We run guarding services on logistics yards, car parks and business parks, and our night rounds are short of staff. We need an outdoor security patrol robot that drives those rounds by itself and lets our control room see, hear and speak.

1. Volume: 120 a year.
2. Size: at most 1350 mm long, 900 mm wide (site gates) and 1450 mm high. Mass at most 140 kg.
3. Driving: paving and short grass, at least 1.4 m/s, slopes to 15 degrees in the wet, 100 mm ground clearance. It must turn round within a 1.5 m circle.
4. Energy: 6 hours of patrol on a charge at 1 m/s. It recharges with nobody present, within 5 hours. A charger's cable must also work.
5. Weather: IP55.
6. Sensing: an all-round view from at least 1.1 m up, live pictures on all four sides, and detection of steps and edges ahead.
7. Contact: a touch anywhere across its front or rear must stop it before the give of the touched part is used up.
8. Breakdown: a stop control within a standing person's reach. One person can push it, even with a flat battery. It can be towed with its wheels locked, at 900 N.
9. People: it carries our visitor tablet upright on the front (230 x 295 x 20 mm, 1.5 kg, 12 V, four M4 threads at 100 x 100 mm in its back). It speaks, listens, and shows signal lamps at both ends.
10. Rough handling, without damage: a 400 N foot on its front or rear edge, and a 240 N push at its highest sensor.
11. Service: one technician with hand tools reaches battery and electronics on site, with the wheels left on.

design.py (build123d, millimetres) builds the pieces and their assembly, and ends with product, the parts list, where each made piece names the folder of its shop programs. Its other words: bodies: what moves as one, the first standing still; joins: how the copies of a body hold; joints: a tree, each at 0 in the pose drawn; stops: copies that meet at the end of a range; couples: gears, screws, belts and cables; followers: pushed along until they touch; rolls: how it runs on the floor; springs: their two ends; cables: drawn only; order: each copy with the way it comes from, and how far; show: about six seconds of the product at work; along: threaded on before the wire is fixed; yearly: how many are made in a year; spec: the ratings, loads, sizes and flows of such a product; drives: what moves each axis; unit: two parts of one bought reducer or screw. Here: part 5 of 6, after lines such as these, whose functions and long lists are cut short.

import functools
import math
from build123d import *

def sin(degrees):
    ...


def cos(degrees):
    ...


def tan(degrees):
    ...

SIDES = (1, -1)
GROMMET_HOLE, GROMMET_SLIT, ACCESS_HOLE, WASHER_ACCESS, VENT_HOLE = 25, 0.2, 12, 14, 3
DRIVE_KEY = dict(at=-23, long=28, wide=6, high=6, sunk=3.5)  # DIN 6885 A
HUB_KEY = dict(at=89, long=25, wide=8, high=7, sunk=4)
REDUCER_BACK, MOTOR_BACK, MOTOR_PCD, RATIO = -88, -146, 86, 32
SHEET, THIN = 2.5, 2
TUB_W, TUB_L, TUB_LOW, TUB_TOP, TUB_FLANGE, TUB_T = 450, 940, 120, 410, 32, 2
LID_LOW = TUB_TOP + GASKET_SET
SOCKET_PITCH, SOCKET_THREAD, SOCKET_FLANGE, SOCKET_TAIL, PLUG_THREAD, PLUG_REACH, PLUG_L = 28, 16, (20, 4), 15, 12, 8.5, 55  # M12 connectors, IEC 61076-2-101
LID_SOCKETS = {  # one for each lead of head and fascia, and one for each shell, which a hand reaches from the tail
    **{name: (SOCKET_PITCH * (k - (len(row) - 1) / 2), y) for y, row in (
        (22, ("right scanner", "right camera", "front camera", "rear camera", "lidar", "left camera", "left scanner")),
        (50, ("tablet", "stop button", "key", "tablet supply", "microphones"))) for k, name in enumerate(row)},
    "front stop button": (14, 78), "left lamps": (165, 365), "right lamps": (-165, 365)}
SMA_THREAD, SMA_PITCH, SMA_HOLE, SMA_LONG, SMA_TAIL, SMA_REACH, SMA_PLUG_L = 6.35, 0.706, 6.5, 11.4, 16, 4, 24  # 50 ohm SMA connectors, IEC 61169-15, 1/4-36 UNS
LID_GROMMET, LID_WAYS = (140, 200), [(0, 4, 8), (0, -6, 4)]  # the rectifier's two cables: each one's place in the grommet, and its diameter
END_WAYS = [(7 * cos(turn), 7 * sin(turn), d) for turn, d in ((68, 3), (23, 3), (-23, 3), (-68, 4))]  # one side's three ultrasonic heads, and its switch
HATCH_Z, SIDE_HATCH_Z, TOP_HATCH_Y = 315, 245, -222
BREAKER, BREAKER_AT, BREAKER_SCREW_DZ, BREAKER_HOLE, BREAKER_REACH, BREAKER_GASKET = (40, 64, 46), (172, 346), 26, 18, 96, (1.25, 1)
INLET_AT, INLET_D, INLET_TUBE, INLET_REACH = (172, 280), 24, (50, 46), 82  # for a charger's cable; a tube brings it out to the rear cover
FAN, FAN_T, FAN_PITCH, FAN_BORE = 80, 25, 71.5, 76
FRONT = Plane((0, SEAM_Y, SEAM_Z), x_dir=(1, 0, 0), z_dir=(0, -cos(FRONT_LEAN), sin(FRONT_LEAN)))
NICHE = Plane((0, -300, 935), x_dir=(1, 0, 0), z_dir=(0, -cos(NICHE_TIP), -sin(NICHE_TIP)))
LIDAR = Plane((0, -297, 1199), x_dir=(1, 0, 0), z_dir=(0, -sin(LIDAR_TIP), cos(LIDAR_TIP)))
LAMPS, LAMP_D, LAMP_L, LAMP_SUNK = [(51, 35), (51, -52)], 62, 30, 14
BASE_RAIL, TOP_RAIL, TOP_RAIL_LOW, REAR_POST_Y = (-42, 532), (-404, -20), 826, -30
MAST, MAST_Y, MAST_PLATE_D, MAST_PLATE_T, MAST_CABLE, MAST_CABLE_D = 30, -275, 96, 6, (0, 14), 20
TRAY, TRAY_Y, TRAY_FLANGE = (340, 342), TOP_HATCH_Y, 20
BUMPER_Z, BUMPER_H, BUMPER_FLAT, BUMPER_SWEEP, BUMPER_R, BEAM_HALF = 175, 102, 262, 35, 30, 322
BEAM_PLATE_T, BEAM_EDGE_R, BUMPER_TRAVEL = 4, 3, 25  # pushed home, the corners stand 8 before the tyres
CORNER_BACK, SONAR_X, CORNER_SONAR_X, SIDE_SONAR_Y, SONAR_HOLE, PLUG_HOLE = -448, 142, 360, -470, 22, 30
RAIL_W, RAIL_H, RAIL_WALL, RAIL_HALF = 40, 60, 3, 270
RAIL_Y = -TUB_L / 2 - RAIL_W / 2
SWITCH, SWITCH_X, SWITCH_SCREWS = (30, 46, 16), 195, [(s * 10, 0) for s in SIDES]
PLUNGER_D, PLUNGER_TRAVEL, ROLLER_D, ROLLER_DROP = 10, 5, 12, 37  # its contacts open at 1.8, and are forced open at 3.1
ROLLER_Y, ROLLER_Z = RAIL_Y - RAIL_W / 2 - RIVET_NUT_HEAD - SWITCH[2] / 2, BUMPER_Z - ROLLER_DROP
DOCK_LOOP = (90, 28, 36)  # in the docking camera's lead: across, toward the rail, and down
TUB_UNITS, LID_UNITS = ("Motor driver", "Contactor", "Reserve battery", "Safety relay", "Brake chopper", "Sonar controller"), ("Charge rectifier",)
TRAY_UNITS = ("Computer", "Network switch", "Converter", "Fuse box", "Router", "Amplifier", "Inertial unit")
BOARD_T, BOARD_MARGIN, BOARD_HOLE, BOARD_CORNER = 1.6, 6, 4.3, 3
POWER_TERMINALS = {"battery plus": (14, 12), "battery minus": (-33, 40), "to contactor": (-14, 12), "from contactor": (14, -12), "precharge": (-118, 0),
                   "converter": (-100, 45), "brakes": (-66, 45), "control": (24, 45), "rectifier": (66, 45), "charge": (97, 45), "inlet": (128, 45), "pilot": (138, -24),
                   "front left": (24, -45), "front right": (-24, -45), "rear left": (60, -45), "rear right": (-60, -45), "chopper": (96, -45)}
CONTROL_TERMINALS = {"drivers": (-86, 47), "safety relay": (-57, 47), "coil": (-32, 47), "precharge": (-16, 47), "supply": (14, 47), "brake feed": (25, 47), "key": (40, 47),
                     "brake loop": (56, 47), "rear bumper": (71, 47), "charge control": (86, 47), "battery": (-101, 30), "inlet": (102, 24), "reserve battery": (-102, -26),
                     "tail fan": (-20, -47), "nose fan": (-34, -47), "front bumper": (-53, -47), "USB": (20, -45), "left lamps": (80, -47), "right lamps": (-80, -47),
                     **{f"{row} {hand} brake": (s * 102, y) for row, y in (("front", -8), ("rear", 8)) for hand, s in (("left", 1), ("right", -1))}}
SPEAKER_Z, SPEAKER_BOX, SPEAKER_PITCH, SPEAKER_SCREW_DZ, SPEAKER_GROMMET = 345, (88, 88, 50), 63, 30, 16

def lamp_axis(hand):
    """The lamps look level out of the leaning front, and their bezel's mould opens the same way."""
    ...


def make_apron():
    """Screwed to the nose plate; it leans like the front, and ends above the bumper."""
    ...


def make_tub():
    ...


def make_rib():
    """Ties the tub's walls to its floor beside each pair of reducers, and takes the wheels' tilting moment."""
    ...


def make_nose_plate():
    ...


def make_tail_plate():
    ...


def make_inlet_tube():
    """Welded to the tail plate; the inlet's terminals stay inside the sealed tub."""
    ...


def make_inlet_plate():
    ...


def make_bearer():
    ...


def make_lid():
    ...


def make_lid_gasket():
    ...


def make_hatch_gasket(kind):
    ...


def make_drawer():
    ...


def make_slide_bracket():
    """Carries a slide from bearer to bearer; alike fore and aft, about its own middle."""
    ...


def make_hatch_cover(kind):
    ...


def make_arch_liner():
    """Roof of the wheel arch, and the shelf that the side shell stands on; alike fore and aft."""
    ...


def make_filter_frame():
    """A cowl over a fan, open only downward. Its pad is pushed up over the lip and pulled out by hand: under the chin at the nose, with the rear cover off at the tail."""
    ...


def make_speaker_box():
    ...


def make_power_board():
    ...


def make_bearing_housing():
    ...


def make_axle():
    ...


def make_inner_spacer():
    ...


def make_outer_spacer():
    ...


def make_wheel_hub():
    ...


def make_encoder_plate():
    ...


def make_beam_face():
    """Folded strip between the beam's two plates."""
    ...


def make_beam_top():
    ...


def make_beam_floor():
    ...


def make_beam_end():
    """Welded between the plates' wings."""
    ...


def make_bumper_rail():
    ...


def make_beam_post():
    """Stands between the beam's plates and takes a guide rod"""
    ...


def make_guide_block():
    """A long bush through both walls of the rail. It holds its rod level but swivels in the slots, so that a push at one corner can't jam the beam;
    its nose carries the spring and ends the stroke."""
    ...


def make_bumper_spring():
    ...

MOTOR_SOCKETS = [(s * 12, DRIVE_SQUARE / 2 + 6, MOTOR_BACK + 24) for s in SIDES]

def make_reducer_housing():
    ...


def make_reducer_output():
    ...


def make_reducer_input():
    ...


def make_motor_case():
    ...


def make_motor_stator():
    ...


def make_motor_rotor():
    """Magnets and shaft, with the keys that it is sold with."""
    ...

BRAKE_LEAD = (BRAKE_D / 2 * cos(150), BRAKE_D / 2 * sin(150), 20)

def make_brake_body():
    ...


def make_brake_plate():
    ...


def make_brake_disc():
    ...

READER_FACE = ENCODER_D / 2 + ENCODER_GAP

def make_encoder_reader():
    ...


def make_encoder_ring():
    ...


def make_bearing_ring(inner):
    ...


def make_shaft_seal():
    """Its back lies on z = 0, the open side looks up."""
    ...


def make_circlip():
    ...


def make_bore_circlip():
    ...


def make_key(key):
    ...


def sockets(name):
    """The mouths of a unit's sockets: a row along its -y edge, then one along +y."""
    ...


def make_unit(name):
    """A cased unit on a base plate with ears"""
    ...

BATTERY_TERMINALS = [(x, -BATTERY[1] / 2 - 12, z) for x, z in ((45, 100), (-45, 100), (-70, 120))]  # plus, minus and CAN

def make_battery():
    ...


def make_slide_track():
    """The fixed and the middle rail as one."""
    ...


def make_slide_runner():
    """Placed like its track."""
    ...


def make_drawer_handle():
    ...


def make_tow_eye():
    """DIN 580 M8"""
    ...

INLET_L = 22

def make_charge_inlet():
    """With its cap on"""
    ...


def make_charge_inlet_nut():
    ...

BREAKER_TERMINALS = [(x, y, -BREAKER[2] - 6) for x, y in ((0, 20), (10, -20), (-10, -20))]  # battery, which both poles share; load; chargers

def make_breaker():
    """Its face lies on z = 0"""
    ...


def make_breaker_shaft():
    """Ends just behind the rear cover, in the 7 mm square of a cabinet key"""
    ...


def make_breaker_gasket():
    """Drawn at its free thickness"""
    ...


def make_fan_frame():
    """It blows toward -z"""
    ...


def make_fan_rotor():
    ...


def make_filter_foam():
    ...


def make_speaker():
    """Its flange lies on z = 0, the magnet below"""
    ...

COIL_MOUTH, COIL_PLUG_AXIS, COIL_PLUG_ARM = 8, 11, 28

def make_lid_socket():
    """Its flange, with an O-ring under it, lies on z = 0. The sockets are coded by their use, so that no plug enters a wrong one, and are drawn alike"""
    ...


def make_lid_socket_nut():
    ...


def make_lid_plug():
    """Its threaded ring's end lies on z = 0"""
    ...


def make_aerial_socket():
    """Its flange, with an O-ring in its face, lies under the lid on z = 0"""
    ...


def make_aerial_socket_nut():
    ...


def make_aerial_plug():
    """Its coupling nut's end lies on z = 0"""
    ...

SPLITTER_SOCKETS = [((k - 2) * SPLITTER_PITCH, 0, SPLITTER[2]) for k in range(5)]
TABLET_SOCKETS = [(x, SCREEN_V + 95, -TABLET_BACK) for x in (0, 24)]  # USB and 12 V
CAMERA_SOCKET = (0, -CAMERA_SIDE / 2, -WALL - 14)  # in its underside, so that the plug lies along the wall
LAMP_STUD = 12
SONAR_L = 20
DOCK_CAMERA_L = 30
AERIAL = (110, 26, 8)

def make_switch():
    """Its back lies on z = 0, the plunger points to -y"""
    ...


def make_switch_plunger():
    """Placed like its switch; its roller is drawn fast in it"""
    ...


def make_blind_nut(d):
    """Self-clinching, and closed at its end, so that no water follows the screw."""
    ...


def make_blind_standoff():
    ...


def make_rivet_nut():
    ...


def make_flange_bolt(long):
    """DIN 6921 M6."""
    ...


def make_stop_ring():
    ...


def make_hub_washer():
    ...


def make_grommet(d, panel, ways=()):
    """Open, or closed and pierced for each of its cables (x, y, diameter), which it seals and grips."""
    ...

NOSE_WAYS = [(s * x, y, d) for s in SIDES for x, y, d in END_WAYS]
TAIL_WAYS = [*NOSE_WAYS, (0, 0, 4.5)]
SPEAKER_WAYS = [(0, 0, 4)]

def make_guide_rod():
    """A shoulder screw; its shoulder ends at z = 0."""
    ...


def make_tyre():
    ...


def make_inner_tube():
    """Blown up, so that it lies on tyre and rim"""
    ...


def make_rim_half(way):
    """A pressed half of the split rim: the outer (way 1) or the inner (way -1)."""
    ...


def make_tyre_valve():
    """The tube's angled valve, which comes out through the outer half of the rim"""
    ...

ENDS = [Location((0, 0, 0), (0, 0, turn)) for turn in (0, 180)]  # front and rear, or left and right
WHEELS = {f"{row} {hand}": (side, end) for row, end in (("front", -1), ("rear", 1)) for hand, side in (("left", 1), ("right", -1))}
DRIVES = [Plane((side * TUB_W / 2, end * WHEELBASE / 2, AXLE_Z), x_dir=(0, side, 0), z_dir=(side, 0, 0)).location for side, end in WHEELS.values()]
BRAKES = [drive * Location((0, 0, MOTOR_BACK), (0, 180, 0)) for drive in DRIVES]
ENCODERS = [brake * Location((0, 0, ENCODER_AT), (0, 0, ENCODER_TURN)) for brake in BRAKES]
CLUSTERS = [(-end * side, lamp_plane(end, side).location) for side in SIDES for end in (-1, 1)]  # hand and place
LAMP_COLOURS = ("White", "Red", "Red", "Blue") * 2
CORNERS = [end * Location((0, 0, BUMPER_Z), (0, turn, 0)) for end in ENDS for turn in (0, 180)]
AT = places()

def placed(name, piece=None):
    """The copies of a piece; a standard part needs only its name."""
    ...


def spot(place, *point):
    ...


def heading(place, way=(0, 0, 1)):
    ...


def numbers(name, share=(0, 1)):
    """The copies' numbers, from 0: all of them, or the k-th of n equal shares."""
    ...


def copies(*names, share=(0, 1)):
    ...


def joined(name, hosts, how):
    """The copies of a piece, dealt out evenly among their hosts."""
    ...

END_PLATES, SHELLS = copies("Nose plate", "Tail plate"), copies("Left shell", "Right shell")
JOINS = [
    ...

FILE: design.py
    # Knurled brass inserts, melted into holes that are drawn at the inserts' size
    *joined("Speaker box insert", "Speaker box", "press"), *joined("Head insert", "Head lug", "press"), *joined("Pod insert", "Side pod", "press"),
    *joined("Panel insert", "Screen panel", "press"), *joined("Block insert", "Shell block", "press"), *joined("Filter insert", "Filter frame", "press"),
    *joined("Corner insert", "Bumper corner", "press"), *joined("Camera plate nut", "Head", "press"),
    # Push fits only: inner rings on k6, outer rings in H7, keys in P9; shoulders, spacers, circlips and hubs are what holds them
    *joined("Bearing inner ring", "Axle", "press"), *joined("Bearing outer ring", "Bearing housing", "press"), *joined("Drive key", "Axle", "press"), *joined("Hub key", "Axle", "press"),
    # The seal's rubber rim is sold 0.3 over its bore, and is drawn as fitted
    *joined("Shaft seal", "Bearing housing", "press"),
    # Clips and barbs
    *joined("Circlip", "Axle", "snap"), *joined("Bore circlip", "Bearing housing", "snap"), *joined("Sonar sleeve", copies("Beam face", "Bumper corner"), "snap"),
    ["Hole plug-1", "Beam face-1", "snap"],
    *[join for a, b in (("Nose grommet", "Nose plate"), ("Tail grommet", "Tail plate"), ("Speaker grommet", "Nose plate"), ("Lid grommet", "Lid"), ("Rail grommet", "Bumper rail"),
                        ("Mast grommet", "Mast plate"), ("Bearer grommet", "Mast bearer")) for join in joined(a, b, "snap")],
    # Rivet nuts, pulled up until they bulge behind the wall; drawn as sold
    *joined("Slide rivet nut", copies("Bearer", share=(0, 2)), "crimp"), *joined("Tray rivet nut", copies("Bearer", share=(1, 2)), "crimp"),
    *joined("Fascia rivet nut", copies("Upper fascia bar", "Lower fascia bar"), "crimp"), *joined("Cover rivet nut", "Cover bar", "crimp"),
    *joined("Bracket nut", "Shell bracket", "crimp"), *joined("Switch rivet nut", "Bumper rail", "crimp"),
    # Methacrylate adhesive. Lugs and blocks are first fixed to frame and liner, and their cover is bonded onto them in its place, which takes up the weldment's errors
    *joined("Head lug", "Head", "glue"), *joined("Camera cup", "Head", "glue"),
    *joined("Shell block", SHELLS, "glue"), *joined("Lamp bezel", SHELLS, "glue"), *joined("Lamp bezel mirrored", SHELLS, "glue"),
    *joined("Left cheek", "Left shell", "glue"), *joined("Right cheek", "Right shell", "glue"), *joined("Arch trim", SHELLS, "glue"),
    # Retaining compound keeps each steel washer on its post until the rod's shoulder clamps it
    *joined("Seat washer", "Beam post", "glue"),
    # Elastic adhesive, which can be cut to change the part
    *joined("Microphone", "Fascia", "glue"), *joined("Charging coil", "Rear cover", "glue"), *joined("Lamp splitter", SHELLS, "glue"),
    # The valve comes vulcanised into the tube
    *joined("Tyre valve", "Inner tube", "glue"),
    # Lens and ring come sealed into the lamp
    *joined("Lamp lens", "Lamp", "glue"),
    *[join for colour in dict.fromkeys(LAMP_COLOURS) for join in joined(f"{colour} lamp ring", [lamp for lamp, its in zip(copies("Lamp"), LAMP_COLOURS) if its == colour], "glue")],
    # Screwed on with removable thread locker, since a thin nut does not lock itself
    *joined("Lamp nut", "Lamp", "glue"),
    # Self-adhesive backs
    *joined("Tablet gasket", "Tablet", "glue"), *joined("Lid gasket", "Tub", "glue"), *joined("Hatch gasket", "Tail plate", "glue"), *joined("Side gasket", "Tub", "glue"),
    *joined("Top gasket", "Lid", "glue"), *joined("Aerial", "Head", "glue"),
    # Bearing housings, reducers, filter frames and speaker boxes are screwed to the tub on a film of flange sealant, which isn't drawn
]

BUMPERS, PLUNGERS = ("front bumper", "rear bumper"), [f"switch plunger {k + 1}" for k in numbers("Switch plunger")]
BODIES = {
    "body": ["Tub-1"],
    **{f"{wheel} wheel": copies("Axle", "Bearing inner ring", "Inner spacer", "Circlip", "Drive key", "Hub key", "Reducer output", "Wheel hub", "Hub washer", "Hub nut",
                                "Inner rim half", "Outer rim half", "Inner tube", "Tyre valve", "Tyre", "Rim screw", "Rim nut", "Wheel screw", share=(k, 4)) for k, wheel in enumerate(WHEELS)},
    **{f"{wheel} rotor": copies("Motor rotor", "Reducer input", "Brake disc", "Encoder ring", "Ring set screw", share=(k, 4)) for k, wheel in enumerate(WHEELS)},
    **{bumper: copies("Beam face", "Beam top", "Beam floor", "Beam end", "Beam post", "Striker", "Striker screw", "Guide rod", "Seat washer", "Stop washer",
                      "Bumper corner", "Corner insert", "Corner screw", share=(k, 2))
       + copies("Sonar sleeve", "Sonar", share=(k, 6)) + copies("Sonar sleeve", "Sonar", share=(k + 1, 3))
       + (copies("Docking camera", "Docking camera nut") if k else copies("Hole plug")) for k, bumper in enumerate(BUMPERS)},
    **{plunger: [copy] for plunger, copy in zip(PLUNGERS, copies("Switch plunger"))},
    "lidar scan": copies("Lidar rotor"),
    "stop button": copies("Stop button head", share=(0, 2)),
    "front stop button": copies("Stop button head", share=(1, 2)),
    "breaker": copies("Breaker shaft"),
}


def joint(name, kind, at, axis, **more):
    return {"name": name, "type": kind, "on": "body", "moves": name, "at": at, "axis": axis, **more}


JOINTS = [
    *[joint(f"{wheel} wheel", "hinge", spot(rim), [1, 0, 0]) for wheel, rim in zip(WHEELS, AT["Tyre"])],
    *[joint(f"{wheel} rotor", "hinge", spot(drive, 0, 0, REDUCER_BACK), [1, 0, 0]) for wheel, drive in zip(WHEELS, DRIVES)],
    joint("lidar scan", "hinge", spot(LIDAR.location, 0, 0, 10), heading(LIDAR.location)),
    # Pushed at a corner, a beam also swings by up to 2.9 degrees, and its guide blocks with it
    *[joint(bumper, "slide", spot(end, 0, RAIL_Y, BUMPER_Z), heading(end, (0, 1, 0)), range=[0, BUMPER_TRAVEL]) for bumper, end in zip(BUMPERS, ENDS)],
    *[joint(plunger, "slide", spot(at, 0, -SWITCH[1] / 2, SWITCH[2] / 2), [0, 0, 1], range=[0, PLUNGER_TRAVEL]) for plunger, at in zip(PLUNGERS, AT["Switch plunger"])],
    *[joint(button, "slide", spot(at), heading(at, (0, 0, -1)), range=[0, 5], holds_by=copies("Stop button head", "Stop button body", share=(k, 2)))
      for k, (button, at) in enumerate(zip(("stop button", "front stop button"), AT["Stop button head"]))],
    joint("breaker", "hinge", spot(AT["Breaker"][0]), heading(AT["Breaker"][0]), range=[0, 90], holds_by=copies("Breaker shaft", "Breaker")),
]


# Order of assembly

OUT, IN = (0, 0, 1), (0, 0, -1)


def put(names, travel, way=OUT, share=(0, 1)):
    """Steps for the copies of a piece, or of the pieces of one unit; the way is in the first piece's own axes."""
    names, steps = [names] if isinstance(names, str) else names, {}
    for k in numbers(names[0], share):
        steps.setdefault(tuple(heading(AT[names[0]][k], way)), []).extend(f"{name}-{k + 1}" for name in names)
    return [{"put": them, "from": list(way), "travel": travel} for way, them in steps.items()]


def reach_in(name, travel, then, way=OUT, only=slice(None)):
    """One step for each copy that lies deep inside; then(x, y) gives the further moves that take it from its place there into the open."""
    return [{"put": [copy], "path": [along(at, way, travel), *then(*spot(at)[:2])]} for copy, at in zip(copies(name)[only], AT[name][only])]


def group(name, steps, *path):
    """Built aside, then brought in; the path runs from its place outward."""
    return [{"group": name, "steps": steps}, {"put": [f"@{name}"], "path": [list(move) for move in path]}]


def along(place, way, travel):
    return [v * travel for v in heading(place, way)]


def drive_steps(k):
    one, drive = (k, 4), DRIVES[k]
    gearmotor = [
        *put(("Reducer housing", "Reducer output", "Reducer input"), 10, share=one), *put(("Motor case", "Motor stator", "Motor rotor"), 30, IN, one), *put("Motor screw", 20, share=one),
        *put(("Brake body", "Brake plate", "Brake disc"), 60, share=one), *put("Encoder plate", 25, share=one), *put("Brake screw", 50, share=one),
        *put(("Encoder ring", "Encoder reader"), 25, share=one), *put("Ring set screw", 6, share=one), *put("Reader screw", 15, share=one)]
    bearing = ("Bearing outer ring", "Bearing inner ring")
    housing = [
        *put("Bearing housing", 10, share=one), *put(bearing, 70, share=(2 * k + 1, 8)), *put("Inner spacer", 55, share=one), *put("Outer spacer", 55, share=one),
        *put(bearing, 30, share=(2 * k, 8)), *put("Bore circlip", 15, share=one),
        *put("Axle", 110, share=one), *put("Circlip", 45, share=one), *put("Shaft seal", 85, IN, one), *put("Drive key", 10, share=one), *put("Hub key", 10, share=one)]
    return [*group(f"gearmotor {k + 1}", gearmotor, along(drive, IN, 42), (0, 0, 320)), *group(f"axle box {k + 1}", housing, along(drive, OUT, 50)), *put("Housing screw", 35, share=one)]


def bumper_steps(k):
    """Each guide block sits in the rail and carries its spring, so that only the beam is held while the rods go in."""
    one, ahead, rods = (k, 2), along(ENDS[k], (0, -1, 0), 160), []
    outward = lambda j: along(CORNERS[j], (1, 0, 0), 220)
    rail = [*put("Bumper rail", 10, share=one), *put("Switch rivet nut", 15, share=one), *put("Rail grommet", 10, share=one)]
    centre = [*put("Docking camera", 35), *put("Docking camera nut", 35, IN)] if k else put("Hole plug", 15)
    beam = [*put("Beam top", 10, share=one), *put("Beam post", 20, IN, one), {"put": copies("Beam end", share=one), "from": list(IN), "travel": 20}, *put("Beam face", 20, IN, one),
            *put("Beam floor", 20, share=one), *put("Seat washer", 10, IN, one), *put(("Sonar sleeve", "Sonar"), 25, share=(k, 6)), *centre,
            *put("Striker", 70, (0, 1, 0), one), *put("Striker screw", 15, share=one)]
    for j in (2 * k, 2 * k + 1):
        corner = [*put("Bumper corner", 10, share=(j, 4)), *put("Corner insert", 15, share=(j, 4)), *put(("Sonar sleeve", "Sonar"), 25, share=(j + 2, 6))]
        beam += group(f"corner {j + 1}", corner, along(CORNERS[j], (1, 0, 0), 45))
        rods += group(f"rod {j + 1}", [*put("Guide rod", 10, share=(j, 4)), *put("Stop washer", 130, IN, (j, 4))], along(AT["Guide rod"][j], OUT, 150), outward(j))
    return [*group(f"rail {k + 1}", rail, ahead), *put("Rail screw", 45, share=one), *put(("Bumper switch", "Switch plunger"), 20, share=one), *put("Switch screw", 35, share=one),
            *put("Guide block", 45, share=one), *put("Bumper spring", 50, IN, one), *group(f"beam {k + 1}", beam + put("Corner screw", 15, share=one), ahead), *rods]


def shell_steps(k):
    """The blocks stand on the liner first, and the shell is bonded onto them. From then on it lifts off its pegs once three screws are out."""
    one, hand, inward, blocks = (k, 2), ("Left", "Right")[k], (-SIDES[k], 0, 0), []
    steps = [*put(f"{hand} shell", 10), *put(f"{hand} cheek", 40, inward), {"put": copies("Arch trim", share=one), "from": list(inward), "travel": 160}, *put("Lamp splitter", 180, share=one)]
    for j, peg in zip(range(3 * k, 3 * k + 3), (put("Block peg", 12, share=(2 * k, 4)), [], put("Block peg", 12, share=(2 * k + 1, 4)))):
        blocks += group(f"block {j + 1}", [*put("Shell block", 10, share=(j, 6)), *put("Block insert", 15, share=(j, 6)), *peg], (0, 0, 10), along(ENDS[k], (1, 0, 0), 80))
    for j in (2 * k, 2 * k + 1):
        way, place = CLUSTERS[j]
        cluster = put("Lamp bezel" if way > 0 else "Lamp bezel mirrored", 10, share=one)
        for n in (2 * j, 2 * j + 1):
            ring_copy = f"{LAMP_COLOURS[n]} lamp ring-{LAMP_COLOURS[:n + 1].count(LAMP_COLOURS[n])}"
            cluster += [{**step, "put": [*step["put"], ring_copy]} for step in put(("Lamp", "Lamp lens"), 65, share=(n, 8))]
        cluster += [*put("Lamp nut", 15, share=(j, 4)), {"put": copies("Lamp plate", share=(j, 4)), "from": heading(place, lamp_axis(way)), "travel": 30},
                    *put("Lamp plate screw", 25, share=(j, 4)), *put("Lamp plate nut", 8, share=(j, 4))]
        steps += group(f"lamp cluster {j + 1}", cluster, along(place, -lamp_axis(way), 8), along(ENDS[k], (-1, 0, 0), 140))
    return [*blocks, *put("Block screw", 15, share=one), *group(f"shell {k + 1}", steps, (0, 0, 6), along(ENDS[k], (1, 0, 0), 250)),
            *put("Shell limiter", 10, share=one), *put("Shell screw", 20, share=one)]


def wheel_steps(k):
    """The rim's own screws keep its halves together, so a wheel comes off its hub with the air in it."""
    one = (k, 4)
    wheel = [*put(("Outer rim half", "Inner rim half", "Inner tube", "Tyre valve", "Tyre"), 10, share=one), *put("Rim screw", 15, share=one), *put("Rim nut", 10, share=one)]
    return [*group(f"wheel {k + 1}", wheel, along(DRIVES[k], OUT, 140)), *put("Wheel screw", 50, share=one)]


def assembly_order():
    top, out_of_tub = (1, 0, 0), lambda x, y: [[-x / 4, -y / 14, 0], [0, 0, 300]]
    out_of_head = lambda x, y: [[0, -200 - y, 0], [0, 0, -400]]
    frame = [
        *put("Frame foot", 10, top), *put("Base rail", 30, top), *put("Post shoe", 30, top), *put("Front post", 30), *put("Rear post", 30), *put("Tail post", 30), *put("Deck rail", 30, (0, 1, 0)),
        *put("Top rail", 30, top), *put("Mast bearer", 30, top), *put("Mast", 30), *put("Mast plate", 30), *put("Upper fascia bar", 30, top), *put("Lower fascia bar", 30, top),
        *put("Cover bar", 30, top), *put("Shell bracket", 30, top), *put("Mast grommet", 12), *put("Bearer grommet", 30), *put("Bracket nut", 15),
        *put("Fascia rivet nut", 15), *put("Cover rivet nut", 15)]
    cowl = lambda one: [*put("Filter frame", 10, share=one), *put("Filter insert", 10, share=one), *put("Filter foam", 95, (0, -1, 0), one)]
    lid = [*put("Lid", 10), *put("Lid standoff", 12, IN), *put("Top nut", 10), *put("Lid grommet", 10), *put("Lid socket", 20), *put("Lid socket nut", 20, IN),
           *put("Aerial socket", 20, IN), *put("Aerial socket nut", 20), *put("Top gasket", 10), *put("Top washer", 10), *put("Charge rectifier", 20), *put("Lid unit screw", 12)]
    tray = [*put("Electronics tray", 10), *put("Tray standoff", 12, IN), *[step for name in (*TRAY_UNITS, "Control board") for step in put(name, 150)], *put("Tray unit screw", 12)]
    track = lambda one: [*put("Slide bracket", 10, share=one), *put("Track nut", 10, share=one), *put("Slide track", 10, share=one), *put("Track screw", 15, share=one)]
    speaker = lambda one: [*put("Speaker box", 10, share=one), *put("Speaker box insert", 10, share=one), *put("Speaker", 40, share=one), *put("Speaker screw", 12, share=one)]
    stop_button = lambda one: [*put(("Stop button body", "Stop button head"), 20, share=one), *put("Stop button nut", 20, IN, one), *put("Stop button contacts", 20, IN, one)]
    head = [*put("Head", 10), *reach_in("Camera cup", 8, out_of_head, IN),
            *reach_in("Camera plate nut", 10, out_of_head), *reach_in("Aerial", 15, out_of_head), *put("Head cap", 20), *put("Cap screw", 20),
            *[step for k in range(3) for step in (*put("Camera", 15, IN, (k, 4)), *put("Camera ring", 15, share=(k, 4)))],
            *stop_button((0, 2)),
            *put("Key switch", 20), *put("Key switch nut", 20, IN), *put("Key switch contacts", 20, IN),
            *reach_in("Drop scanner", 28, lambda x, y: [[-x / 3, 60, 0], [0, 0, -240]], IN),
            *[step for k in (0, 1) for step in group(f"pod {k + 1}", [*put("Side pod", 10, share=(k, 2)), *put("Pod insert", 10, share=(k, 2))], along(AT["Side pod"][k], OUT, 30))],
            *reach_in("Pod screw", 45, out_of_head)]
    lidar = [*put("Lidar pedestal", 10), *put(("Lidar base", "Lidar rotor", "Lidar window", "Lidar ring", "Lidar cap"), 10), *put("Lidar screw", 65)]
    panel = [*put("Screen panel", 10), *put("Panel insert", 10), *put("Tablet gasket", 10, IN), *put(("Tablet", "Tablet glass"), 15, IN), *put("Tablet strap", 25, IN),
             *put("Tablet screw", 12), *put("Strap screw", 12)]
    drawer = [*put("Battery drawer", 10), *put("Runner nut", 10), *put("Drawer cover", 20), *put("Slide runner", 10, IN), *put("Runner screw", 15),
              *put("Drawer handle", 10), *put("Handle screw", 15), *put("Battery", 80), *put("Battery screw", 15)]
    nose = [*put("Nose plate", 10), *put("Flange nut", 15, share=(8, 9)), *put("Rail nut", 15, share=(0, 2)), *put("Apron nut", 15)]
    tail = [*put("Tail plate", 10), *put("Flange nut", 15, share=(7, 9)), *put("Rail nut", 15, share=(1, 2)), *put("Hatch nut", 15, share=(0, 3)), *put("Inlet tube", 20), *put("Inlet plate", 20)]
    lugs = [step for k in range(4) for step in group(f"lug {k + 1}", [*put("Head lug", 10, share=(k, 4)), *put("Head insert", 15, share=(k, 4))], (0, 0, 60))]
    bolts = [step for k in range(6) for step in group(f"frame bolt {k + 1}", [*put("Frame bolt", 10, share=(k, 6)), *put("Frame washer", 20, IN, (k, 6))], (0, 0, 40))]
    plugs = lambda only: reach_in("Lid plug", 60, lambda x, y: [[360 - x, 0, 0]], only=only)
    return [
        # All clinch nuts and standoffs go into the open channel and the loose end plates, under the press; the welding follows
        {"put": ["Tub-1"]}, *reach_in("Flange nut", 10, out_of_tub, only=slice(-4)), *reach_in("Hatch nut", 10, out_of_tub, only=slice(4, None)), *reach_in("Liner nut", 10, out_of_tub),
        *put("Tub standoff", 12, IN), *put("Bearer", 600, (0, -1, 0), (0, 4)), *[{"put": [rib], "path": [[0, 0, 12], along(at, OUT, 200)]} for rib, at in zip(copies("Rib"), AT["Rib"])],
        *put("Bearer", 100, (0, 1, 0), (1, 4)), *put("Bearer", 420, (0, -1, 0), (1, 2)),
        *group("nose", nose, (0, -40, 0)), *group("tail", tail, (0, 40, 0)), *put("Slide rivet nut", 200), *put("Tray rivet nut", 160),
        *put("Nose grommet", 10), *put("Tail grommet", 10), *put("Speaker grommet", 10), *put("Tow eye", 20), *reach_in("Tow eye nut", 20, lambda x, y: [[-x / 4, 30, 0], [0, 0, 160]]),
        *[step for k in range(4) for step in drive_steps(k)],
        *[step for name in (*TUB_UNITS, "Power board", "Tub unit screw") for step in put(name, 320)],
        *group("main switch", put(("Breaker", "Breaker shaft", "Breaker gasket"), 10), (0, -BREAKER_REACH - TUB_FLANGE, 0), (0, 0, 140)), *put("Breaker screw", 12),
        *put("Charge inlet", 30), *reach_in("Charge inlet nut", 30, lambda x, y: [[0, -70 - INLET_REACH, 0], [0, 0, 220]], IN),
        *[step for k in (0, 1) for step in group(f"cowl {k + 1}", cowl((k, 2)), along(ENDS[k], (0, -1, 0), 20))],
        *put(("Fan frame", "Fan rotor"), 30, IN, (0, 2)), {"put": ["Fan frame-2", "Fan rotor-2"], "path": [[0, -10, 0], [60, -30, 0], [0, 0, 160]]}, *reach_in("Fan screw", 40, out_of_tub),
        *[step for k in (0, 1) for step in group(f"speaker {k + 1}", speaker((k, 2)), (0, -20, 0))], *put("Speaker box screw", 12),
        *[step for k in (0, 1) for step in group(f"track {k + 1}", track((k, 2)), (0, 0, 20), (0, -15, 0), (0, 0, 170))], *put("Slide bracket screw", 190),
        *put("Hatch gasket", 10), *put("Side gasket", 10), *put("Hatch washer", 10), *group("drawer", drawer, (0, 420, 0)), *put("Drawer screw", 20), *put("Side cover", 20), *put("Hatch screw", 20),
        *put("Apron", 60, (0, -1, 0)), *put("Apron screw", 15), *bumper_steps(0), *bumper_steps(1),
        *put("Lid gasket", 10), *put("Lid washer", 10), *group("lid", lid, (0, 0, 50)), *put("Lid screw", 20), *group("frame", frame, (0, 0, 80)), *bolts,
        # The tray goes in as it comes out for service, through the hatch; the leads of the lid's sockets are plugged in before the cover shuts
        *group("tray", tray, (0, 0, 160), (420, 0, 0)), *put("Tray screw", 160),
        {"put": ["Top cover-1"], "path": [[0, 0, 6], [420, 0, 0]]}, *reach_in("Top screw", 70, lambda x, y: [[math.copysign(340, x), TOP_HATCH_Y - y, 0]]),
        *put("Arch liner", 160, top), *put("Liner screw", 15), *put("Deck cover", 60), *put("Cover limiter", 10, share=(0, 3)), *put("Cover screw", 20, share=(0, 2)),
        *lugs, *put("Head screw", 35), *group("head", head, along(NICHE.location, (0, 1, 0), 360)), *put("Pedestal seal", 50),
        *group("lidar", lidar, along(LIDAR.location, OUT, 60)), *put("Pedestal screw", 35),
        *group("front camera", [*put("Camera plate", 10), *put("Camera", 15, IN, (3, 4)), *put("Camera ring", 25, share=(3, 4))], along(NICHE.location, OUT, 40), (0, -120, 0)),
        *put("Camera plate screw", 15),
        *group("fascia", [*put("Fascia", 10), *put("Microphone", 20, IN), *stop_button((1, 2))], along(FRONT.location, OUT, 130)), *put("Cover limiter", 10, share=(2, 3)), *put("Fascia screw", 20),
        *group("screen", panel, along(FRONT.location, OUT, 40)), *put("Panel limiter", 15), *put("Panel screw", 25),
        *reach_in("Aerial plug", 60, lambda x, y: [[360 - x, 0, 0]]), *plugs(slice(-2)),
        # Each shell is plugged in once it hangs, through the open tail
        *shell_steps(0), *shell_steps(1), *reach_in("Lid plug", 30, lambda x, y: [[0, 125, 0], [0, 0, -40], [0, 140, 0]], only=slice(-2, None)),
        *group("rear cover", [*put("Rear cover", 10), *put("Charging coil", 30), *put("Coil plug", 15)], (0, 110, 0)), *put("Cover limiter", 10, share=(1, 3)), *put("Cover screw", 20, share=(1, 2)),
        *put("Wheel hub", 70), *put("Hub washer", 30), *put("Hub nut", 30), *[step for k in range(4) for step in wheel_steps(k)],
    ]

# Wiring
#
# Rails
#   Battery   25.6 V, 100 A  battery > the breaker's first pole > power board
#   Charge    29 V, 25 A     rectifier, or inlet and its relay > a 25 A fuse each > the breaker's second pole > battery. With the breaker off, no charger feeds the robot
#                            The charger's plug bridges two pilot pins: one pulls in the relay, so the open inlet is dead; the other takes PERMIT away, so the robot can't drive off
#   Drive     25.6 V, 90 A   battery rail > contactor > four 30 A fuses > the motor drivers. Any wheel may take its 30 A peak; all four slip their tyres at 80 A
#                            A relay first fills the rail through 10 ohms. The chopper holds it under 30.5 V when the contactor is open or the battery takes no charge
#   Brakes    25.6 V, 2.5 A  5 A fuse > two force-guided contacts of the safety relay in series > the four brakes > a MOSFET, which halves their voltage once they have lifted
#   Control   25.6 V, 5 A    5 A fuse > control board, which makes its own 5 V and 3.3 V; it has a fuse for each lamp cluster, each sonar controller, the fans and the safety relay
#   12 V      15 A           10 A fuse > converter > fuse box: amplifier 7.5 A, computer and network switch 5 A, on 1.5 mm2; router and tablet 2 A, on 0.5 mm2
#   PoE       48 V, 1 A      network switch > five cameras, lidar with its scan motor, two drop scanners
# Drivers and inputs
#   Each wheel motor   its driver's phase and Hall socket, 15 A rated and 35 A peak, by a 3 x 4 mm2 motor cable
#   Each encoder       its driver's encoder input. One chain carries CAN from the control board through the drivers to the safety relay, and that relay's two torque-off lines and two enables
#   Each brake         its plug on the control board, 0.6 A to lift and 0.3 A to hold; the motors can't feed it, and a 12 V suppressor lets it fall quickly
#   Safety relay       on any of its inputs, or without the control board's PERMIT, it opens all four drivers' torque-off inputs, the brakes' feed, and the coils of contactor and
#                      precharge relay. It resets only while its own contacts and the contactor's mirror contact show open
#   Stop buttons       both contacts of each, in a cable of their own, to a two-channel input of their own
#   Bumper switches    each has a cable and a two-channel input of its own, so a short, a cut wire or a stuck contact is found. A push of 3 mm opens it, and 5.4 force it open
#                      While a beam is pressed, the relay gives 2 s at a time with the one enable that leads away, the same for all four wheels, so the robot can't turn
#                      The remaining 22 mm stop the robot from 0.07 m/s down a wet slope of 15 degrees: 6 in the 45 ms until the brakes hold, when it rolls free and gains 0.114 m/s, and 14 sliding (friction 0.4)
#   Ultrasonic heads   six to each sonar controller, on RS-485 to the control board. That board reads the wheels' speed, and takes PERMIT away if the robot runs faster than 0.07 m/s
#                      within 1.5 m of an echo in its way, or turns on the spot toward an echo within 0.3 m of a corner's flank, which has no stroke
#   Key switch         drops the safety relay and lifts the brakes, so that one person can push the robot; with a flat battery, the reserve battery supplies them through it.
#                      The control board keeps the reserve battery charged
#   Battery, rectifier CAN to the control board: state of charge, current, temperatures, and leave to charge
#   Fans and lamps     the control board's MOSFET outputs; a shell's four lamps are plugged into its splitter
#   Tablet's data and inertial unit: the computer's USB; microphones and loudspeakers: the amplifier
#   Aerial             a 50 ohm coaxial lead to each of the router's two radios, through SMA sockets in the lid
# Head, fascia and shells are unplugged on the lid, and the rear cover at its coil
# A cable holds all the cores of its unit and is drawn to one terminal; its other plugs, and its ties to tub and frame, aren't drawn

BEHIND_TRAY, BESIDE_TRAY, UNDER_LID = TRAY_Y + TRAY[1] / 2 + 16, TRAY[0] / 2 + 15, LID_LOW - 34  # the lanes that cables take in the tub


def cable(d, finish, *legs, beam=None):
    """A cable by its corners, each bent at four diameters where there is room; those that are tied inside a beam ride on it."""
    corners = [Vector(point) for leg in legs for point in (leg if isinstance(leg, list) else [leg])]
    ways = [(b - a).normalized() for a, b in zip(corners, corners[1:])]
    wants = [0, *[4 * d * tan(a.get_angle(b) / 2) for a, b in zip(ways, ways[1:])], 0]
    room = [min(1, ((b - a).length - 0.5) / (u + v)) if u + v else 1 for a, b, u, v in zip(corners, corners[1:], wants, wants[1:])]
    stops = [(corners[0], ways[0])]
    for k in range(1, len(corners) - 1):
        if (cut := wants[k] * min(room[k - 1], room[k])) > 0.1:
            stops += [(corners[k] - ways[k - 1] * cut, ways[k - 1]), (corners[k] + ways[k] * cut, ways[k])]
    stops.append((corners[-1], ways[-1]))
    tied = lambda at: beam and abs(at.Y) > (TUB_L / 2 - 10 if abs(at.X) > 100 else TUB_L / 2 + 70)
    return {"d": d, "finish": f"{finish} plastic",
            "through": [[beam if tied(at) else "body", [round(v, 2) for v in at], [round(v, 3) for v in way]] for at, way in stops]}


def lead(place, point, reach, way=OUT):
    """A cable's first two corners: on a terminal, and straight out from it."""
    start = Vector(spot(place, *point))
    return [start, start + Vector(heading(place, way)) * reach]


def rise(place, point, z):
    start = Vector(spot(place, *point))
    return [start, Vector(start.X, start.Y, z)]


def socket(name, number, z, k=0):
    x, y, mouth = sockets(name)[number]
    return rise(AT[name][k], (x, y, mouth - 3), z)


def power(terminal, z):
    return rise(AT["Power board"][0], (*POWER_TERMINALS[terminal], BOARD_T), z)


def control(terminal, z, aside=0):
    x, y = CONTROL_TERMINALS[terminal]
    return rise(AT["Control board"][0], (x + aside, y, BOARD_T), z)


def through_grommet(way, finish, below, above):
    """A cable from its run in the tub, up through its own way in the lid's grommet, to its run above; each run is given from its terminal."""
    x, y, d = LID_WAYS[way]
    return cable(d, finish, below, *[(LID_GROMMET[0] + x, LID_GROMMET[1] + y, Vector(run[-1]).Z) for run in (below, above)], above[::-1])


def over_socket(name, d, finish, below, *above, z=560):
    """A lid socket's own lead, and the leads that end in its plug; each run is given from its terminal."""
    k = list(LID_SOCKETS).index(name)
    return [cable(d, finish, below, rise(AT["Lid socket"][k], (0, 0, -SOCKET_TAIL), Vector(below[-1]).Z)[::-1]),
            *[cable(d / len(above), finish, run, rise(AT["Lid plug"][k], (d / len(above) * (j - (len(above) - 1) / 2), 0, PLUG_L), z)[::-1]) for j, run in enumerate(above)]]


def up_to_tray(run, x, y, above):
    """A run on the tub's floor, led up at (x, y) to a terminal on the tray."""
    return [*run, *[(x, y, Vector(end[-1]).Z) for end in (run, above)], *above[::-1]]


def up_to_board(run, terminal, z=318):
    return up_to_tray(run, CONTROL_TERMINALS[terminal][0], BEHIND_TRAY, control(terminal, z))


def power_cables():
    plus, minus, gauge = (lead(AT["Battery"][0], (x, y + 4, z), reach, (0, -1, 0)) for (x, y, z), reach in zip(BATTERY_TERMINALS, (36, 36, 20)))
    common, load, chargers = (lead(AT["Breaker"][0], at, 50, IN) for at in BREAKER_TERMINALS)
    inlet, pilot, unplugged = (lead(AT["Charge inlet"][0], (x, y, -INLET_L), 110, IN) for x, y in ((0, -4), (-5, 3), (0, 6)))
    coil = lead(AT["Coil plug"][0], (0, -COIL_PLUG_ARM, COIL_PLUG_AXIS), 34, (0, -1, 0))
    beside, aft, high = common[1].X, common[1].Y, gauge[1].Z
    aside = lambda run, terminal: [*run, (run[1].X, terminal[1].Y, terminal[1].Z), *terminal[::-1]]
    return [  # the battery's three leads run aft beside the drawer, and follow it out
        cable(9, "red", plus, (beside, plus[1].Y, common[1].Z), common[::-1]),
        cable(9, "red", aside(load, power("battery plus", 290))),
        cable(9, "black", minus, (-beside, minus[1].Y, 350), (-beside, aft, 350), (-beside, aft, 270), (-beside, 36, 270), (-80, 36, 270), power("battery minus", 270)[::-1]),
        cable(4, "violet", gauge, (-135, gauge[1].Y, high), (-135, aft, high), (-135, aft, 310), (-135, 0, 310), control("battery", 310)[::-1]),
        cable(9, "red", power("to contactor", 232), socket("Contactor", 2, 232)[::-1]),
        cable(9, "red", socket("Contactor", 3, 232), power("from contactor", 232)[::-1]),
        cable(4, "grey", up_to_board([*socket("Contactor", 0, 215), (-32, -130, 215)], "coil")),
        cable(3.5, "yellow", socket("Contactor", 1, 243), (0, -110, 243), (0, 50, 243), socket("Safety relay", 9, 204)[::-1]),
        cable(4.5, "yellow", up_to_board(socket("Safety relay", 0, 240), "safety relay")),
        cable(5, "yellow", up_to_board(socket("Safety relay", 4, 246), "brake loop", 310)),
        cable(3.5, "grey", power("precharge", 340), control("precharge", 340)[::-1]),
        cable(7, "black", power("chopper", 218), (122, -10, 218), socket("Brake chopper", 0, 218)[::-1]),
        cable(8, "orange", aside(chargers, power("charge", 306))),
        cable(8, "orange", inlet, (inlet[1].X, 130, inlet[1].Z), power("inlet", inlet[1].Z)[::-1]),
        cable(3.5, "grey", pilot, (195, 300, 290), (195, 20, 290), power("pilot", 290)[::-1]),
        cable(3.5, "grey", unplugged, (195, 300, 300), (195, -50, 300), control("inlet", 312)[::-1]),
        # The coil's lead lies in a loop on the lid, so that the rear cover comes 400 off before it is unplugged
        cable(8, "orange", coil, (0, 440, coil[1].Z), (-85, 380, 490), (-85, 160, 490), (0, 160, 530), socket("Charge rectifier", 3, 530)[::-1]),
        through_grommet(0, "orange", [*power("rectifier", 326), (140, 80, 326)], socket("Charge rectifier", 1, 505)),
        through_grommet(1, "violet", [*control("charge control", 376), (140, 0, 376)], [*socket("Charge rectifier", 0, 490), (30, 210, 490)]),
        cable(5, "red", power("control", 318), control("supply", 318)[::-1]),
        cable(5, "red", power("brakes", 330), control("brake feed", 330)[::-1]),
        cable(6, "red", power("converter", 348), socket("Converter", 1, 348)[::-1]),
        cable(4, "red", up_to_tray(socket("Reserve battery", 1, 240), -BESIDE_TRAY, -180, control("reserve battery", 328))),
    ]


def drive_cables(k, wheel):
    side, end = WHEELS[wheel]
    outward = -side * end  # along the driver's own x
    driver = lambda number, z: socket("Motor driver", number, z, k)[::-1]
    x, y, z = MOTOR_SOCKETS[outward < 0]
    motor, brake = lead(DRIVES[k], (x - 3 * outward, y, z), 16, (outward, 0, 0)), lead(BRAKES[k], BRAKE_LEAD, 14, (cos(150), sin(150), 0))
    reader = lead(ENCODERS[k], (READER_FACE + 25, 0, 5), 20, (1, 0, 0))
    above = lambda point, z: (point.X, point.Y, z)
    return [
        cable(7, "black", power(wheel, 196), [(side * 158, -20, 196)] if end > 0 else [], driver(4 + outward, 196)),
        cable(8, "orange", motor, driver(1, motor[1].Z)),
        cable(3.5, "black", up_to_tray([*brake, above(brake[1], 210 if end > 0 else 236)], side * BESIDE_TRAY, end * 25 - 90, control(f"{wheel} brake", 305 - 4 * end) + [(side * 112, -94, 309)] * (end < 0))),
        cable(4.5, "green", reader, above(reader[1], 226), driver(1 + outward, 226)),
    ]


def bumper_cables(k, bumper):
    here = lambda *points: [spot(ENDS[k], *point) for point in points]
    hub = lambda number, z: socket("Sonar controller", number, z, k)
    ahead, cables = ROLLER_Y - SWITCH[2] / 2 - BUMPER_TRAVEL - 6, []
    for j, s in enumerate(SIDES):
        back = lambda n, reach: lead(AT["Sonar"][n], (0, 0, -SONAR_L), reach, IN)[::-1]
        over_spring = lambda x, z, high, out: here((x, ahead, z), (s * 80, ahead, high), (s * out, ahead, high))
        runs = (  # socket, and the way on from the rail's grommet
            (2, lambda x, z: [*over_spring(x, z, BUMPER_Z + 36, 285), *back(4 + 4 * k + 2 * j, 28)]),
            (3, lambda x, z: [*over_spring(x, z, BUMPER_Z + 28, 275), *here((s * 295, SIDE_SONAR_Y, BUMPER_Z)), *back(5 + 4 * k + 2 * j, 18)]),
            (7, lambda x, z: [*here((x, -535, z), (s * 70, -545, BUMPER_Z - 18)), *back(2 * k + j, 22)]),
        )
        for (u, v, d), (number, onward) in zip(END_WAYS, runs):
            x, z = s * u, BUMPER_Z + v
            mirrored = number if s > 0 else 4 * (number // 4) + 3 - number % 4
            cables.append(cable(d, "black", hub(mirrored, z + 18 * (number // 4)), here((x, 30 - TUB_L / 2, z)), onward(x, z), beam=bumper))
        (u, v, d), switch = END_WAYS[3], lead(AT["Bumper switch"][2 * k + j], (0, SWITCH[1] / 2, SWITCH[2] / 2), 16, (0, 1, 0))
        x, z, lane = s * u, BUMPER_Z + v, 208
        tub = here((x, -395, z), (x, -345, lane), (x, -205, lane)) + ([] if k else [(-44 + 3 * s, -165, lane)])
        cables.append(cable(d, "yellow", switch, here((s * 110, ROLLER_Y, switch[1].Z), (s * 50, -527, z), (x, -527, z)), tub, socket("Safety relay", (3, 2, 7, 8)[2 * k + j], lane)[::-1]))
    if k:
        return cables + [cable(5, "grey", up_to_board([*hub(5, 196), (12, 105, 196)], bumper, 304))]
    return cables + [cable(5, "grey", up_to_tray(hub(5, 244), -BESIDE_TRAY, -150, [*control(bumper, 318), (-80, -150, 318)]))]


def signal_cables():
    switch, hop = lambda number, z=UNDER_LID: socket("Network switch", number, z), lambda d, finish, a, m, b, n, z: cable(d, finish, socket(a, m, z), socket(b, n, z)[::-1])
    chain = lambda k, number, z=186: socket("Motor driver", number, z, k)
    down = lambda run, x, y: [*run, (x, y, Vector(run[-1]).Z - 50), (x, y, TOP_RAIL_LOW - 30)]  # through the tower
    from_tower = lambda name, finish, above, below, d=5: over_socket(name, d, finish, below, above)
    cameras = [lead(at, Vector(CAMERA_SOCKET) + (0, 3, 0), 38, (0, -1, 0)) for at in AT["Camera"]]
    scanners = [lead(at, (0, 0, -25), 30, IN) for at in AT["Drop scanner"]]
    lidar = [spot(LIDAR.location, *point) for point in ((0, 0, 3), (0, 0, -14), (*MAST_CABLE, -40), (*MAST_CABLE, -75))] + [(0, MAST_Y, z) for z in (1080, TOP_RAIL_LOW - 40)]  # inside the mast
    stop, key = (lead(AT[name][0], (5, 0, -47), 25, IN) for name in ("Stop button contacts", "Key switch contacts"))
    front_stop = lead(AT["Stop button contacts"][1], (5, 0, -47), 25, IN)
    tablet = [lead(FRONT.location, (u, v, w + 3), 45, IN) for u, v, w in TABLET_SOCKETS]
    dock = lead(AT["Docking camera"][0], (0, 0, -DOCK_CAMERA_L), 15, IN)
    across, inward, drop = DOCK_LOOP  # it lies across the beam's stroke, so that its bends stay wide when the beam is pushed home
    loop = [dock[1] + step for step in ((across, 0, 0), (across, 0, -drop), (0, -inward, -drop), (0, -inward, 0))]
    microphones = [[*(run := lead(at, (0, 0, -4.5), 16, IN)), (s * 60, -380, run[1].Z - 20), (s * 60, -380, 750)] for s, at in zip(SIDES, AT["Microphone"])]
    nose_fan, tail_fan = lead(AT["Fan frame"][0], (-22, FAN / 2 - 3, 0), 30, IN), lead(AT["Fan frame"][1], (-22, 3 - FAN / 2, FAN_T), 30)
    cables = [
        cable(5, "violet", up_to_board(chain(1, 4, 225), "drivers")),
        cable(5, "violet", chain(1, 5), (-50, -90, 186), (50, -90, 186), chain(0, 3)[::-1]),
        cable(5, "violet", chain(0, 4), chain(2, 4)[::-1]),
        cable(5, "violet", chain(2, 5), chain(3, 3)[::-1]),
        cable(5, "violet", chain(3, 4, 200), socket("Safety relay", 5, 200)[::-1]),
        hop(6, "red", "Converter", 0, "Fuse box", 3, 346), hop(5, "red", "Fuse box", 4, "Network switch", 5, 356), hop(4, "red", "Fuse box", 5, "Router", 1, 388),
        hop(5, "red", "Fuse box", 0, "Amplifier", 2, 342), hop(5, "red", "Fuse box", 1, "Computer", 5, 366),
        hop(5, "blue", "Computer", 3, "Network switch", 0, 364), hop(5, "blue", "Router", 3, "Network switch", 1, 336),
        hop(3.5, "grey", "Inertial unit", 0, "Computer", 4, 358), hop(3.5, "grey", "Computer", 2, "Amplifier", 4, 358),
        cable(4, "grey", control("USB", 370), socket("Computer", 0, 370)[::-1]),
        *from_tower("tablet", "grey", tablet[0], socket("Computer", 1, UNDER_LID + 6)),
        *from_tower("tablet supply", "red", tablet[1], socket("Fuse box", 2, UNDER_LID - 10), 4),
        *from_tower("stop button", "yellow", down(stop, -8, stop[1].Y), socket("Safety relay", 1, 300)),
        *from_tower("key", "yellow", down(key, key[1].X, key[1].Y), control("key", 340)),
        *from_tower("front stop button", "yellow", [*front_stop, (14, -345, 720)], [*socket("Safety relay", 6, 222), (-50, 57, 222), (-50, 57, 285)]),
        *from_tower("right scanner", "blue", down(scanners[1], -75, -236), switch(7)),
        *from_tower("right camera", "blue", down(cameras[1], -60, -175), switch(8)),
        *from_tower("front camera", "blue", [*cameras[3], (-42, cameras[3][1].Y, cameras[3][1].Z - 10), (-42, -240, 980), (-42, -240, TOP_RAIL_LOW - 30)], switch(9)),
        *from_tower("rear camera", "blue", down(cameras[2], -30, -170), switch(10)),
        *from_tower("lidar", "blue", lidar, switch(11)),
        *from_tower("left camera", "blue", down(cameras[0], 50, -175), switch(2, UNDER_LID - 7)),
        *from_tower("left scanner", "blue", down(scanners[0], 70, -205), switch(3, UNDER_LID - 14)),
        *over_socket("microphones", 5, "black", socket("Amplifier", 5, UNDER_LID), *microphones[::-1]),
        cable(4.5, "blue", up_to_tray([*dock, *loop, (0, 420, BUMPER_Z), (-12, 375, 205), (-12, 112, 205), (-140, 112, 205)], -140, BEHIND_TRAY, switch(6, 345)), beam=BUMPERS[1]),
        cable(3, "black", nose_fan, control("nose fan", nose_fan[1].Z)[::-1]),
        cable(3, "black", tail_fan, (tail_fan[1].X, -130, tail_fan[1].Z), control("tail fan", tail_fan[1].Z)[::-1]),
    ]
    for k, (s, radio) in enumerate(zip(SIDES, (0, 2))):
        aerial = lead(AT["Aerial"][0], (-s * (AERIAL[0] / 2 - 8), 0, AERIAL[2]), 25)
        cables += [cable(5, "black", socket("Router", radio, UNDER_LID - 10), rise(AT["Aerial socket"][k], (0, 0, -SMA_TAIL), UNDER_LID - 10)[::-1]),
                   cable(5, "black", down(aerial, s * 88, -150), rise(AT["Aerial plug"][k], (0, 0, SMA_PLUG_L), 560)[::-1])]
    for j, (s, hand) in enumerate(zip(SIDES, ("left", "right"))):
        speaker = lead(AT["Speaker"][j], (0, 0, -34), 75 - 14 * j, IN)
        plug = socket("Amplifier", (0, 3)[j], speaker[1].Z + 8 * j)
        cables.append(cable(4, "white", speaker, (plug[1].X, speaker[1].Y, plug[1].Z), plug[::-1]))
        splitter = lambda number, reach: lead(AT["Lamp splitter"][j], Vector(SPLITTER_SOCKETS[number]) - (0, 0, 3), reach)
        cables += over_socket(f"{hand} lamps", 5, "black", [*control(f"{hand} lamps", 358), (s * 135, -60, 358), (s * 135, 280, UNDER_LID + 2)], splitter(2, 60), z=510)
        for n, (number, reach) in enumerate(((1, 32), (0, 22), (3, 32), (4, 22))):
            cables.append(cable(3.5, "black", lead(AT["Lamp"][4 * j + n], (0, 0, -LAMP_L - LAMP_STUD), 30, IN), splitter(number, reach)[::-1]))
    return cables


CABLES = [*power_cables(), *[c for k, wheel in enumerate(WHEELS) for c in drive_cables(k, wheel)], *[c for k, bumper in enumerate(BUMPERS) for c in bumper_cables(k, bumper)], *signal_cables()]


if __name__ == "__main__":
    assembly = Compound(children=[
        *placed("Tub", make_tub()),  # Tub
        *placed("Nose plate", make_nose_plate()),  # Nose plate
        *placed("Tail plate", make_tail_plate()),  # Tail plate
        *placed("Inlet tube", make_inlet_tube()),  # Inlet tube
        *placed("Inlet plate", make_inlet_plate()),  # Inlet plate
        *placed("Bearer", make_bearer()),  # Bearer
        *placed("Rib", make_rib()),  # Rib
        *placed("Flange nut", make_blind_nut(6)),  # Flange nut
        *placed("Rail nut", make_blind_nut(6)),  # Rail nut
        *placed("Hatch nut", make_blind_nut(6)),  # Hatch nut
        *placed("Liner nut", make_blind_nut(5)),  # Liner nut
        *placed("Tub standoff", make_blind_standoff()),  # Tub standoff
        *placed("Nose grommet", make_grommet(GROMMET_HOLE, SHEET, NOSE_WAYS)),  # Nose grommet
        *placed("Tail grommet", make_grommet(GROMMET_HOLE, SHEET, TAIL_WAYS)),  # Tail grommet
        *placed("Lid gasket", make_lid_gasket()),  # Lid gasket
        *placed("Lid washer", make_stop_ring()),  # Lid washer
        *placed("Lid", make_lid()),  # Lid
        *placed("Lid standoff", make_blind_standoff()),  # Lid standoff
        *placed("Lid grommet", make_grommet(GROMMET_HOLE, SHEET, LID_WAYS)),  # Lid grommet
        *placed("Lid socket", make_lid_socket()),  # Lid socket
        *placed("Lid socket nut", make_lid_socket_nut()),  # Lid socket nut
        *placed("Lid plug", make_lid_plug()),  # Lid plug
        *placed("Aerial socket", make_aerial_socket()),  # Aerial socket
        *placed("Aerial socket nut", make_aerial_socket_nut()),  # Aerial socket nut
        *placed("Aerial plug", make_aerial_plug()),  # Aerial plug
        *placed("Lid screw", make_flange_bolt(12)),  # Lid screw
        *placed("Top nut", make_blind_nut(6)),  # Top nut
        *placed("Top gasket", make_hatch_gasket("top")),  # Top gasket
        *placed("Top washer", make_stop_ring()),  # Top washer
        *placed("Top cover", make_hatch_cover("top")),  # Top cover
        *placed("Top screw"),  # Top screw
        *placed("Arch liner", make_arch_liner()),  # Arch liner
        *placed("Liner screw"),  # Liner screw
        *placed("Tow eye", make_tow_eye()),  # Tow eye
        *placed("Tow eye nut"),  # Tow eye nut
        *placed("Apron nut", make_blind_nut(5)),  # Apron nut
        *placed("Apron", make_apron()),  # Apron
        *placed("Apron screw"),  # Apron screw

        *placed("Bearing housing", make_bearing_housing()),  # Bearing housing
        *placed("Bearing outer ring", make_bearing_ring(inner=False)),  # Bearing outer ring
        *placed("Bearing inner ring", make_bearing_ring(inner=True)),  # Bearing inner ring
        *placed("Inner spacer", make_inner_spacer()),  # Inner spacer
        *placed("Outer spacer", make_outer_spacer()),  # Outer spacer
        *placed("Bore circlip", make_bore_circlip()),  # Bore circlip
        *placed("Axle", make_axle()),  # Axle
        *placed("Circlip", make_circlip()),  # Circlip
        *placed("Shaft seal", make_shaft_seal()),  # Shaft seal
        *placed("Drive key", make_key(DRIVE_KEY)),  # Drive key
        *placed("Hub key", make_key(HUB_KEY)),  # Hub key
        *placed("Housing screw"),  # Housing screw
        *placed("Reducer housing", make_reducer_housing()),  # Reducer housing
        *placed("Reducer output", make_reducer_output()),  # Reducer output
        *placed("Reducer input", make_reducer_input()),  # Reducer input
        *placed("Motor case", make_motor_case()),  # Motor case
        *placed("Motor stator", make_motor_stator()),  # Motor stator
        *placed("Motor rotor", make_motor_rotor()),  # Motor rotor
        *placed("Motor screw"),  # Motor screw
        *placed("Brake body", make_brake_body()),  # Brake body
        *placed("Brake plate", make_brake_plate()),  # Brake plate
        *placed("Brake disc", make_brake_disc()),  # Brake disc
        *placed("Brake screw"),  # Brake screw
        *placed("Encoder plate", make_encoder_plate()),  # Encoder plate
        *placed("Encoder reader", make_encoder_reader()),  # Encoder reader
        *placed("Encoder ring", make_encoder_ring()),  # Encoder ring
        *placed("Reader screw"),  # Reader screw
        *placed("Ring set screw"),  # Ring set screw
        *placed("Wheel hub", make_wheel_hub()),  # Wheel hub
        *placed("Hub washer", make_hub_washer()),  # Hub washer
        *placed("Hub nut"),  # Hub nut
        *placed("Inner rim half", make_rim_half(-1)),  # Inner rim half
        *placed("Outer rim half", make_rim_half(1)),  # Outer rim half
        *placed("Inner tube", make_inner_tube()),  # Inner tube
        *placed("Tyre valve", make_tyre_valve()),  # Tyre valve
        *placed("Tyre", make_tyre()),  # Tyre
        *placed("Rim screw"),  # Rim screw
        *placed("Rim nut"),  # Rim nut
        *placed("Wheel screw"),  # Wheel screw

        *placed("Motor driver", make_unit("Motor driver")),  # Motor driver
        *placed("Contactor", make_unit("Contactor")),  # Contactor
        *placed("Reserve battery", make_unit("Reserve battery")),  # Reserve battery
        *placed("Safety relay", make_unit("Safety relay")),  # Safety relay
        *placed("Brake chopper", make_unit("Brake chopper")),  # Brake chopper
        *placed("Sonar controller", make_unit("Sonar controller")),  # Sonar controller
        *placed("Power board", make_power_board()),  # Power board
        *placed("Tub unit screw"),  # Tub unit screw
        *placed("Breaker", make_breaker()),  # Breaker
        *placed("Breaker shaft", make_breaker_shaft()),  # Breaker shaft
        *placed("Breaker gasket", make_breaker_gasket()),  # Breaker gasket
        *placed("Breaker screw"),  # Breaker screw
        *placed("Charge inlet", make_charge_inlet()),  # Charge inlet
        *placed("Charge inlet nut", make_charge_inlet_nut()),  # Charge inlet nut
        *placed("Slide rivet nut", make_rivet_nut()),  # Slide rivet nut
        *placed("Slide bracket", make_slide_bracket()),  # Slide bracket
        *placed("Slide bracket screw"),  # Slide bracket screw
        *placed("Slide track", make_slide_track()),  # Slide track
        *placed("Track nut"),  # Track nut
        *placed("Track screw"),  # Track screw
        *placed("Slide runner", make_slide_runner()),  # Slide runner
        *placed("Runner nut"),  # Runner nut
        *placed("Runner screw"),  # Runner screw
        *placed("Battery drawer", make_drawer()),  # Battery drawer
        *placed("Drawer cover", make_hatch_cover("drawer")),  # Drawer cover
        *placed("Drawer handle", make_drawer_handle()),  # Drawer handle
        *placed("Handle screw"),  # Handle screw
        *placed("Drawer screw", make_flange_bolt(16)),  # Drawer screw
        *placed("Side cover", make_hatch_cover("side")),  # Side cover
        *placed("Battery", make_battery()),  # Battery
        *placed("Battery screw"),  # Battery screw
        *placed("Hatch gasket", make_hatch_gasket("drawer")),  # Hatch gasket
        *placed("Side gasket", make_hatch_gasket("side")),  # Side gasket
        *placed("Hatch washer", make_stop_ring()),  # Hatch washer
        *placed("Hatch screw"),  # Hatch screw
        *placed("Fan frame", make_fan_frame()),  # Fan frame
        *placed("Fan rotor", make_fan_rotor()),  # Fan rotor
        *placed("Filter foam", make_filter_foam()),  # Filter foam
        *placed("Filter frame", make_filter_frame()),  # Filter frame
        *placed("Filter insert"),  # Filter insert
        *placed("Fan screw"),  # Fan screw
        *placed("Speaker grommet", make_grommet(SPEAKER_GROMMET, SHEET, SPEAKER_WAYS)),  # Speaker grommet
        *placed("Speaker box", make_speaker_box()),  # Speaker box
        *placed("Speaker box insert"),  # Speaker box insert
        *placed("Speaker box screw"),  # Speaker box screw
        *placed("Speaker", make_speaker()),  # Speaker
        *placed("Speaker screw"),  # Speaker screw
        *placed("Charge rectifier", make_unit("Charge rectifier")),  # Charge rectifier
        *placed("Lid unit screw"),  # Lid unit screw

        *placed("Bumper rail", make_bumper_rail()),  # Bumper rail
        *placed("Rail grommet", make_grommet(GROMMET_HOLE, RAIL_WALL)),  # Rail grommet
        *placed("Rail screw"),  # Rail screw
        *placed("Guide block", make_guide_block()),  # Guide block
        *placed("Guide rod", make_guide_rod()),  # Guide rod
        *placed("Seat washer"),  # Seat washer
        *placed("Stop washer"),  # Stop washer
        *placed("Bumper spring", make_bumper_spring()),  # Bumper spring
        *placed("Bumper switch", make_switch()),  # Bumper switch
        *placed("Switch plunger", make_switch_plunger()),  # Switch plunger
        *placed("Switch rivet nut", make_rivet_nut()),  # Switch rivet nut
        *placed("Switch screw"),  # Switch screw
        *placed("Beam face", make_beam_face()),  # Beam face
        *placed("Beam top", make_beam_top()),  # Beam top
        *placed("Beam floor", make_beam_floor()),  # Beam floor
        *placed("Beam end", make_beam_end()),  # Beam end
        *placed("Beam post", make_beam_post()),  # Beam post
